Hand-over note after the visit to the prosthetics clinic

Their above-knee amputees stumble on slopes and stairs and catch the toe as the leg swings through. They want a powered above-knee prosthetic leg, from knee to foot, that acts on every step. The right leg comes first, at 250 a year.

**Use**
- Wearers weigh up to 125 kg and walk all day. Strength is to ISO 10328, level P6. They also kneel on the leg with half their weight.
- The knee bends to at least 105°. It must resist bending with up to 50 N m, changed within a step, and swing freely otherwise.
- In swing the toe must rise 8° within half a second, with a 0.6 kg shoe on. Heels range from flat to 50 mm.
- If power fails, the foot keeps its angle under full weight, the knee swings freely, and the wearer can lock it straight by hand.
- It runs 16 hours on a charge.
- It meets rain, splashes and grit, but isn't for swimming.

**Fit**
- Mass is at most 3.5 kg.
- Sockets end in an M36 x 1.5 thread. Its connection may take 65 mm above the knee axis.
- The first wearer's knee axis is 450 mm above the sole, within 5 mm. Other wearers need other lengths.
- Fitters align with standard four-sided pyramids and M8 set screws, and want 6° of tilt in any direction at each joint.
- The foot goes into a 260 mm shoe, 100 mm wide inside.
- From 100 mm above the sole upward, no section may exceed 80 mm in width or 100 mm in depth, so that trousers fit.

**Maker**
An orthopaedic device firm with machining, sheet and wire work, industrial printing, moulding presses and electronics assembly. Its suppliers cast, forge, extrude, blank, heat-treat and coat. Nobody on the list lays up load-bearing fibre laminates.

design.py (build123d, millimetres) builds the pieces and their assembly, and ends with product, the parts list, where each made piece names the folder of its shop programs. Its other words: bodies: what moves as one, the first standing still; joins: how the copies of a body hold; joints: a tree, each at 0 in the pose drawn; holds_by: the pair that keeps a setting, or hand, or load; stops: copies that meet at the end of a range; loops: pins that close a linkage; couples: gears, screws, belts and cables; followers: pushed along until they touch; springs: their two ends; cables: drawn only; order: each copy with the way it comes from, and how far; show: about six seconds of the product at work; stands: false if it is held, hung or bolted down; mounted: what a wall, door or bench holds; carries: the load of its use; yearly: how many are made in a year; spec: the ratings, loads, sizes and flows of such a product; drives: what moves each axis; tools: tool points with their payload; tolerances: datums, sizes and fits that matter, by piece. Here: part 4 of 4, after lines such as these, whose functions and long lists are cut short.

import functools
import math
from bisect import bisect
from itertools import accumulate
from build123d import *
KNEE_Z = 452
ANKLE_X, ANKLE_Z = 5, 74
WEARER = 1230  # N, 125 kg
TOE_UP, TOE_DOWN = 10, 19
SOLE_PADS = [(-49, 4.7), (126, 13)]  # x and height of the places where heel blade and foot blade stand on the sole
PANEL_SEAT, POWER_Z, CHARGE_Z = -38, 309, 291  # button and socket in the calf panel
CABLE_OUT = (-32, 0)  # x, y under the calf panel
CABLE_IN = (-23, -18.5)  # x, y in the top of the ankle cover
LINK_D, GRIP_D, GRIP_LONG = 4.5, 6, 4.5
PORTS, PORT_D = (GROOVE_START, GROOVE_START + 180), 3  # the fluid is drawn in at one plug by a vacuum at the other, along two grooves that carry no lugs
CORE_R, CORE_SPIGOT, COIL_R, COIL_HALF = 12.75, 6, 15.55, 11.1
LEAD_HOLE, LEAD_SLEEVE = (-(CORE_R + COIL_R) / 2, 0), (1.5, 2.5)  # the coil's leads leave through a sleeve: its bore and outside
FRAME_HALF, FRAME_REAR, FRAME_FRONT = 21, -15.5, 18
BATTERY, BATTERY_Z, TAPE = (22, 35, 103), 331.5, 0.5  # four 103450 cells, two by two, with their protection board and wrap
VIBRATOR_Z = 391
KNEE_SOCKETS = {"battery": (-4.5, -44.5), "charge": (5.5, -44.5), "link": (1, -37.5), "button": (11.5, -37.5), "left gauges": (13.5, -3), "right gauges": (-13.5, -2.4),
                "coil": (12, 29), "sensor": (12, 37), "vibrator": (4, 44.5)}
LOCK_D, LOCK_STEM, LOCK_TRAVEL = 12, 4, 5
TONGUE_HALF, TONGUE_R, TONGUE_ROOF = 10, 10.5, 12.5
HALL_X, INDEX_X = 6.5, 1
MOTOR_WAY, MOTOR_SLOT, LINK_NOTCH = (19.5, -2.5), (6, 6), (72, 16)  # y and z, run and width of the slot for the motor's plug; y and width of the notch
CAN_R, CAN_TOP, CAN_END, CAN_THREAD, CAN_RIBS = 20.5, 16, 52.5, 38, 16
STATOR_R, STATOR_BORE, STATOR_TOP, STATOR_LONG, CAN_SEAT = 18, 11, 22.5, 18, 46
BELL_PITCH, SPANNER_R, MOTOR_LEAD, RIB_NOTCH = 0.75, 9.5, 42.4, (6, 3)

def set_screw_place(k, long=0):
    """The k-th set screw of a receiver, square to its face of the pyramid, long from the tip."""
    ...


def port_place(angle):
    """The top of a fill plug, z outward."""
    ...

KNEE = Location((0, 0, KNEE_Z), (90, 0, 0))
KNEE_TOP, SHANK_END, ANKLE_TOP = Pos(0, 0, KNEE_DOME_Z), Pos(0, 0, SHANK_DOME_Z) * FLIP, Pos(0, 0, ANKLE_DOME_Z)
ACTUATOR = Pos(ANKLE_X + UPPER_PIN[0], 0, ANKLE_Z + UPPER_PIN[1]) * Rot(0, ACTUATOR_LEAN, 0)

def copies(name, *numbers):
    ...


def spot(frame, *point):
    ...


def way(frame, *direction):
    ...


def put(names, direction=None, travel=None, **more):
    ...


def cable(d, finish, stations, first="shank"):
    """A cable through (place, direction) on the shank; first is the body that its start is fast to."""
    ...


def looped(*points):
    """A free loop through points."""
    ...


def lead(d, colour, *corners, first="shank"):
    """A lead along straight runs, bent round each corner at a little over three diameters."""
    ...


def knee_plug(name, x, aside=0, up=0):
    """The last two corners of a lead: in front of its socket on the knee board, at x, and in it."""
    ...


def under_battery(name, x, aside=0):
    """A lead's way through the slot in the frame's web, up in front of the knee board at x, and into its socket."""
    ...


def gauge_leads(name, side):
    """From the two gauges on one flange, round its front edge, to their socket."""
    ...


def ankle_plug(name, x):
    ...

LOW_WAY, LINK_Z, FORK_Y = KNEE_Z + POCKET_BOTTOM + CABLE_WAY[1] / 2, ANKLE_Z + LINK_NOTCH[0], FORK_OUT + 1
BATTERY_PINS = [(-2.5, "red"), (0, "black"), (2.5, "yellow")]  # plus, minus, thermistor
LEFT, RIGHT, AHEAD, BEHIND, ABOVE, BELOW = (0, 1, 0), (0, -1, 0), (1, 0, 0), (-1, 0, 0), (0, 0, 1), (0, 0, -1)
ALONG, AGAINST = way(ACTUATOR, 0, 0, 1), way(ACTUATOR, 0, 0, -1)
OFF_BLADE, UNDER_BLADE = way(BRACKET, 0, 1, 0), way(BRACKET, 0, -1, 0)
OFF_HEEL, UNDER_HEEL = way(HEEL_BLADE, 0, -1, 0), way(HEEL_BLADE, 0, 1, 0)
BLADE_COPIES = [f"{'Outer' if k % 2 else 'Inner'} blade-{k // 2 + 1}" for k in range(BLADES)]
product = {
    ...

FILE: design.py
    # Rails
    #   VBAT, 14.8 V, from the battery through the power button's transistor and a 2 A fuse: 1.5 A in the coil, which is 1 A from the pack.
    #   LINK, 14.8 V, from the same transistor through a 1.5 A fuse of its own, so that a fault in the ankle leaves the brake alive: 0.95 A at full speed and torque.
    #   +3V3, 0.2 A in the knee and 0.1 A in the ankle: a step-down converter on each board.
    #   Charge, 18 V from the mains adapter through the socket, a 0.5 A fuse and a diode: an LTC4079 gives 0.25 A up to 16.8 V, overnight, and watches the pack's thermistor.
    # Loads and inputs
    #   Brake coil: a DRV8870 bridge, which holds the set current and reverses it to clear the blades' remanence, "coil" lead. Vibrator: its transistor, "vibrator" lead.
    #   Strain gauges: a full bridge across the flanges' front edges and one across their rear edges, read by a 24-bit ADS1220, "gauges" leads, the left on four ways and the right on five. Angle sensor: the processor's converter.
    #   Stepper: DRV8848 on the ankle board, chopping at 1 A a phase, "motor" lead. Hall sensor: the ankle board's input, "Hall" lead. Keys: switches on the ankle board.
    #   The power button is the stop: it cuts coil and motor; the knee then swings free or is locked by hand, and the screw holds the ankle.
    "cables": [
        cable(LINK_D, "black rubber", looped(
            (*CABLE_OUT, 266), (-30, -3.5, 256), (-23, -14, 250), (-9, -23, 252), (8, -22, 251.5), (21.5, -8, 249), (21, 9, 243), (10, 19.5, 233), (-6, 19, 224),
            (-17.5, 7, 216), (-20, -8, 206), (-16, -21, 194), (-5, -27.5, 182.5), (10, -27.5, 176), (25, -18.5, 173), (31.5, 0, 172), (26.5, 17.5, 175), (14, 24.5, 184), (-1, 22.5, 195),
            (-14, 15, 202), (-22.5, 2, 201.5), (-25.5, -11.5, 193), (-23.5, -18, 180), (*CABLE_IN, 168))),
        lead(2.2, "grey", (*CABLE_OUT, 266), (*CABLE_OUT, 273.5), (-21, KNEE_SOCKETS["link"][0], LOW_WAY), *under_battery("link", 21)),
        lead(2.2, "grey", (*CABLE_IN, 168), (*CABLE_IN, 164), (-23, -21, LINK_Z), (-10, -22.7, LINK_Z), (17.3, -22.7, LINK_Z), (17.3, -13, LINK_Z)),
        *[lead(1.4, colour, (-14, KNEE_SOCKETS["battery"][0] + pin, BATTERY_Z - BATTERY[2] / 2), (-9, KNEE_SOCKETS["battery"][0] + pin, LOW_WAY), *under_battery("battery", 20, pin))
          for pin, colour in BATTERY_PINS],
        lead(1.4, "red", (LEAD_HOLE[0], COIL_HALF, KNEE_Z), (LEAD_HOLE[0], FORK_Y, KNEE_Z), (0.8, FORK_Y, 420), (0.8, FORK_Y, 377), (9, FORK_Y, 363.5), (17.5, FORK_Y, 363.5), (20.5, 21, 363.5), *knee_plug("coil", 20.5)),
        lead(1.2, "grey", (-4.2, 24, 447), (-3.4, 24.6, 442), (2.6, FORK_Y + 1, 433), (2.6, FORK_Y, 380), (9, FORK_Y, 371.5), (18.5, FORK_Y, 371.5), (20.5, 21, 371.5), *knee_plug("sensor", 20.5)),
        lead(0.9, "blue", (FRAME_FRONT + 1.5, 2, VIBRATOR_Z - 3.4), (FRAME_FRONT + 1.5, 4, VIBRATOR_Z - 7), *knee_plug("vibrator", FRAME_FRONT + 1.5)),
        *gauge_leads("left gauges", 1), *gauge_leads("right gauges", -1),
        lead(1.2, "blue", (PANEL_SEAT + 10, 1.6, POWER_Z - 2.4), (-25.5, 7.4, POWER_Z - 11), (-25.5, 7.4, LOW_WAY), (18, 7.4, LOW_WAY), (18, 11.5, 288), *knee_plug("button", 18)),
        lead(1.4, "red", (PANEL_SEAT + 12, 1, CHARGE_Z - 3), (PANEL_SEAT + 12, KNEE_SOCKETS["charge"][0], LOW_WAY), *under_battery("charge", 18.5)),
        lead(2, "black", spot(ACTUATOR, STATOR_R, 0, -MOTOR_LEAD), spot(ACTUATOR, CAN_R + 8, 0, -MOTOR_LEAD), (0, -MOTOR_WAY[1], ANKLE_Z + MOTOR_WAY[0]),
             (25.5, -MOTOR_WAY[1], ANKLE_Z + MOTOR_WAY[0]), *ankle_plug("motor", 25.5), first="actuator"),
        lead(0.9, "white", (ANKLE_X + HALL_X, 0, ANKLE_Z + TONGUE_ROOF + 5), (ANKLE_X + HALL_X, 0, 94.5), (22, -2, 94.5), *ankle_plug("Hall", 22)),
    ],
    "order": [
        put("Right fork-1"),
        put(["Knee bearing inner-1", "Knee bearing outer-1"], LEFT, 20),
        {"group": "right plate", "steps": [put("Side plate-1"), put(copies("Plate dowel", 1, 3), RIGHT, 10), put("Brake seal-1", LEFT, 10)]}, put("@right plate", LEFT, 20),
        put("Core-1", LEFT, 30), put("Coil-1", LEFT, 30),
        {"group": "spline", "steps": [put("Inner spline-1"), put("Spline seal-1", RIGHT, 10)]}, put("@spline", LEFT, 35), put("Brake drum-1", LEFT, 45),
        *[put(name, LEFT, 45) for name in BLADE_COPIES], put("Spline seal-2", LEFT, 20),
        {"group": "left plate", "steps": [put("Side plate-2"), put(copies("Plate dowel", 2, 4), LEFT, 10), put("Brake seal-2", RIGHT, 10)]}, put("@left plate", LEFT, 25),
        put(["Knee bearing inner-2", "Knee bearing outer-2"], LEFT, 20),
        {"group": "frame", "steps": [
            put("Shank frame-1"), put("Fork dowel-1", RIGHT, 20), put("Fork dowel-2", LEFT, 20), put("Extension pad-1", ABOVE, 15), put("Bumper-1", ABOVE, 15),
            put(["Detent sleeve-1", "Detent ball-1"], ABOVE, 25), put("Pyramid-1", BELOW, 20), put("Pyramid pin-2", RIGHT, 40),
            put(copies("Strain gauge", 1, 3), RIGHT, 10), put(copies("Strain gauge", 2, 4), LEFT, 10),
            put("Vibrator-1", AHEAD, 10), put("Knee board-1", AHEAD, 25), put(copies("Board screw", 1, 2, 3, 4), AHEAD, 25)]},
        put("@frame", LEFT, 65),
        put("Left fork-1", LEFT, 25), put(copies("Tie rod", 1, 2, 3), RIGHT, 60), put("Lead sleeve-1", LEFT, 25), put(copies("Fork screw", 1, 3), RIGHT, 25), put(copies("Fork screw", 2, 4), LEFT, 25),
        *[put(f"Fill plug-{k}", way(KNEE * port_place(angle), 0, 0, 1), 10) for k, angle in enumerate(PORTS, 1)],
        put("Drive pin-1", RIGHT, 20), put("Drive pin-2", LEFT, 20), put("Spring arm-1", RIGHT, 15), put("Spiral spring-1", RIGHT, 15),
        put(["Angle sensor-1", "Sensor shaft-1"], LEFT, 20), put(copies("Sensor screw", 2, 3), LEFT, 15), put("Sensor arm-1", LEFT, 10), put("Arm washer-1", LEFT, 10), put("Sensor screw-1", LEFT, 15),
        put("Lock bolt-1", RIGHT, 70, aside={"Detent ball-1": [0, 0, -0.5]}), put("Lock release-1", LEFT, 12), put("Lock button-1", RIGHT, 12),
        put("Knee pyramid-1", ABOVE, 15), put("Pyramid pin-1", RIGHT, 40), put("Battery tape-1", BEHIND, 25), put("Battery-1", BEHIND, 30),
        {"group": "panel", "steps": [put("Calf panel-1"), put(["Power button-1", "Charge socket-1"], BEHIND, 20), put(copies("Panel nut", 1, 2), AHEAD, 25),
                                     put("Cable grip-1", BELOW, 10)]},
        put("Calf cover-1", BEHIND, 45), put("@panel", BEHIND, 25),  # their leads are plugged in while the board's front is still open
        {"group": "shin", "steps": [put("Shin cover-1"), put(copies("Cover insert", 1, 2, 3, 4), BEHIND, 35), put("Kneecap-1", (1, 0, 1), 15)]},
        put("@shin", AHEAD, 60), put("Right head cover-1", RIGHT, 40), put("Left head cover-1", LEFT, 40), put(copies("Cover screw", 1, 2, 3, 4), BEHIND, 65),
        {"group": "rotor", "steps": [
            put("Rotor nut-1"), put("Ball seat-2", ALONG, 10), put(copies("Preload magnet", 1, 2, 3, 4), ALONG, 10), put("Retainer-1", AGAINST, 50)]},
        {"group": "magnets", "steps": [put("Magnet sleeve-1"), put("Drive magnet-2", ALONG, 30), put("Magnet spacer-1", ALONG, 20), put("Drive magnet-1", ALONG, 15)]},
        {"group": "motor cover", "steps": [put("Motor cover-1"), put(["Rotor bearing inner-1", "Rotor bearing outer-1"], ALONG, 12), put("Motor seal-1", ALONG, 12)]},
        {"group": "eye", "steps": [put("Screw-1"), put("Eye bush-2", LEFT, 15)]},
        {"group": "actuator", "steps": [
            put("Top unit-1"), put("Eye bush-1", LEFT, 20), put("Upper boot-1", ALONG, 30), put("Ball seat-1", AGAINST, 15), put("Thrust ball-1", AGAINST, 15), put("@rotor", AGAINST, 15), put("@magnets", AGAINST, 40),
            put("Motor can-1", AGAINST, 45), put("Stator-1", AGAINST, 40), put("Motor grommet-1", way(ACTUATOR, 1, 0, 0), 10),
            put("@motor cover", AGAINST, 15), put("Lower boot-1", AGAINST, 10), put("@eye", AGAINST, 55)]},
        {"group": "foot", "steps": [
            put("Foot bracket-1"), put("Pivot bush-1", LEFT, 35), put("Index magnet-1", OFF_BLADE, 10), put("Foot blade-1", UNDER_BLADE, 20), put(copies("Bracket bolt", 1, 2), UNDER_BLADE, 35),
            put("Heel blade-1", UNDER_HEEL, 20), put(copies("Heel bolt", 1, 2), UNDER_HEEL, 25), put(copies("Heel washer", 1, 2), OFF_HEEL, 15), put(copies("Heel nut", 1, 2), OFF_HEEL, 15)]},
        {"group": "ankle", "steps": [
            put("Ankle frame-1"), put("Pyramid-2", ABOVE, 20), put("Pyramid pin-3", RIGHT, 40),
            put("Hall sensor-1", BELOW, 30), put("Ankle board-1", AHEAD, 20), put(copies("Board screw", 5, 6, 7, 8), AHEAD, 20),
            put("@actuator", way(ACTUATOR, -1, 0, 0), 50), put("Actuator pin-1", LEFT, 45), put("@foot", BELOW, 50), put("Pivot pin-1", LEFT, 50), put("Actuator pin-2", LEFT, 45),
            put("Pin washer-1", RIGHT, 10), put("Pin washer-2", LEFT, 10), put("Pin screw-3", RIGHT, 20), put("Pin screw-4", LEFT, 20),
            put("Ankle rear cover-1", BEHIND, 75), put(copies("Rear cover screw", 1, 3), RIGHT, 15), put(copies("Rear cover screw", 2, 4), LEFT, 15),
            put("Ankle front cover-1", ABOVE, 140), put("Pin screw-1", RIGHT, 25), put("Pin screw-2", LEFT, 25), put("Right pivot cap-1", RIGHT, 15), put("Left pivot cap-1", LEFT, 15),
            put("Pivot screw-1", RIGHT, 20), put("Pivot screw-2", LEFT, 20), put("Keypad-1", AHEAD, 20), put("Cable grip-2", ABOVE, 15), put("Foot shell-1", BELOW, 100)]},
        put("Pylon-1", BELOW, 25), *[put(f"Set screw-{3 + k}", way(SHANK_END * set_screw_place(k), 0, 0, 1), 20) for k in range(4)],
        put("@ankle", BELOW, 25), *[put(f"Set screw-{7 + k}", way(ANKLE_TOP * set_screw_place(k), 0, 0, 1), 20) for k in range(4)],
        put("Socket receiver-1", ABOVE, 25),
        *[put(name, way(KNEE_TOP * set_screw_place(k), 0, 0, 1), 20) for k, name in enumerate([*copies("Long set screw", 1, 2), *copies("Set screw", 1, 2)])],
        put("Socket collar-1", ABOVE, 15), put("Collar screw-1", RIGHT, 20),
    ],
    "show": [
        {"move": {"ankle": -8, "knee": 12}, "seconds": 0.6}, {"move": {"knee": 62, "ankle": 8}, "seconds": 0.8}, {"move": {"knee": 0, "ankle": 4}, "seconds": 0.7},
        {"move": {"ankle": -8, "knee": 12}, "seconds": 0.7}, {"move": {"knee": 62, "ankle": TOE_UP}, "seconds": 0.9}, {"move": {"knee": 0, "ankle": 0}, "seconds": 0.7},
        {"move": {"knee": 110, "ankle": -TOE_DOWN}, "seconds": 1.2}, {"move": {"knee": 0, "ankle": 0}, "seconds": 1.2}, {"move": {"lock": LOCK_TRAVEL}, "seconds": 0.4},
    ],
    "spec": {"grams": 3500, "size": [260, 92, 500], "volts": 14.8, "run_hours": 16, "mates": [["Socket collar-1", "M36x1.5"]],
             "loads": [{"on": "Foot blade-1", "newtons": WEARER, "way": ABOVE, "at": [SOLE_PADS[1][0], 10, SOLE_PADS[1][1]]},
                       {"on": "Heel blade-1", "newtons": WEARER, "way": ABOVE, "at": [SOLE_PADS[0][0], 0, SOLE_PADS[0][1]]},
                       {"on": "Kneecap-1", "newtons": WEARER / 2, "way": BEHIND, "at": [42.5, 0, KNEE_Z]}]},
}
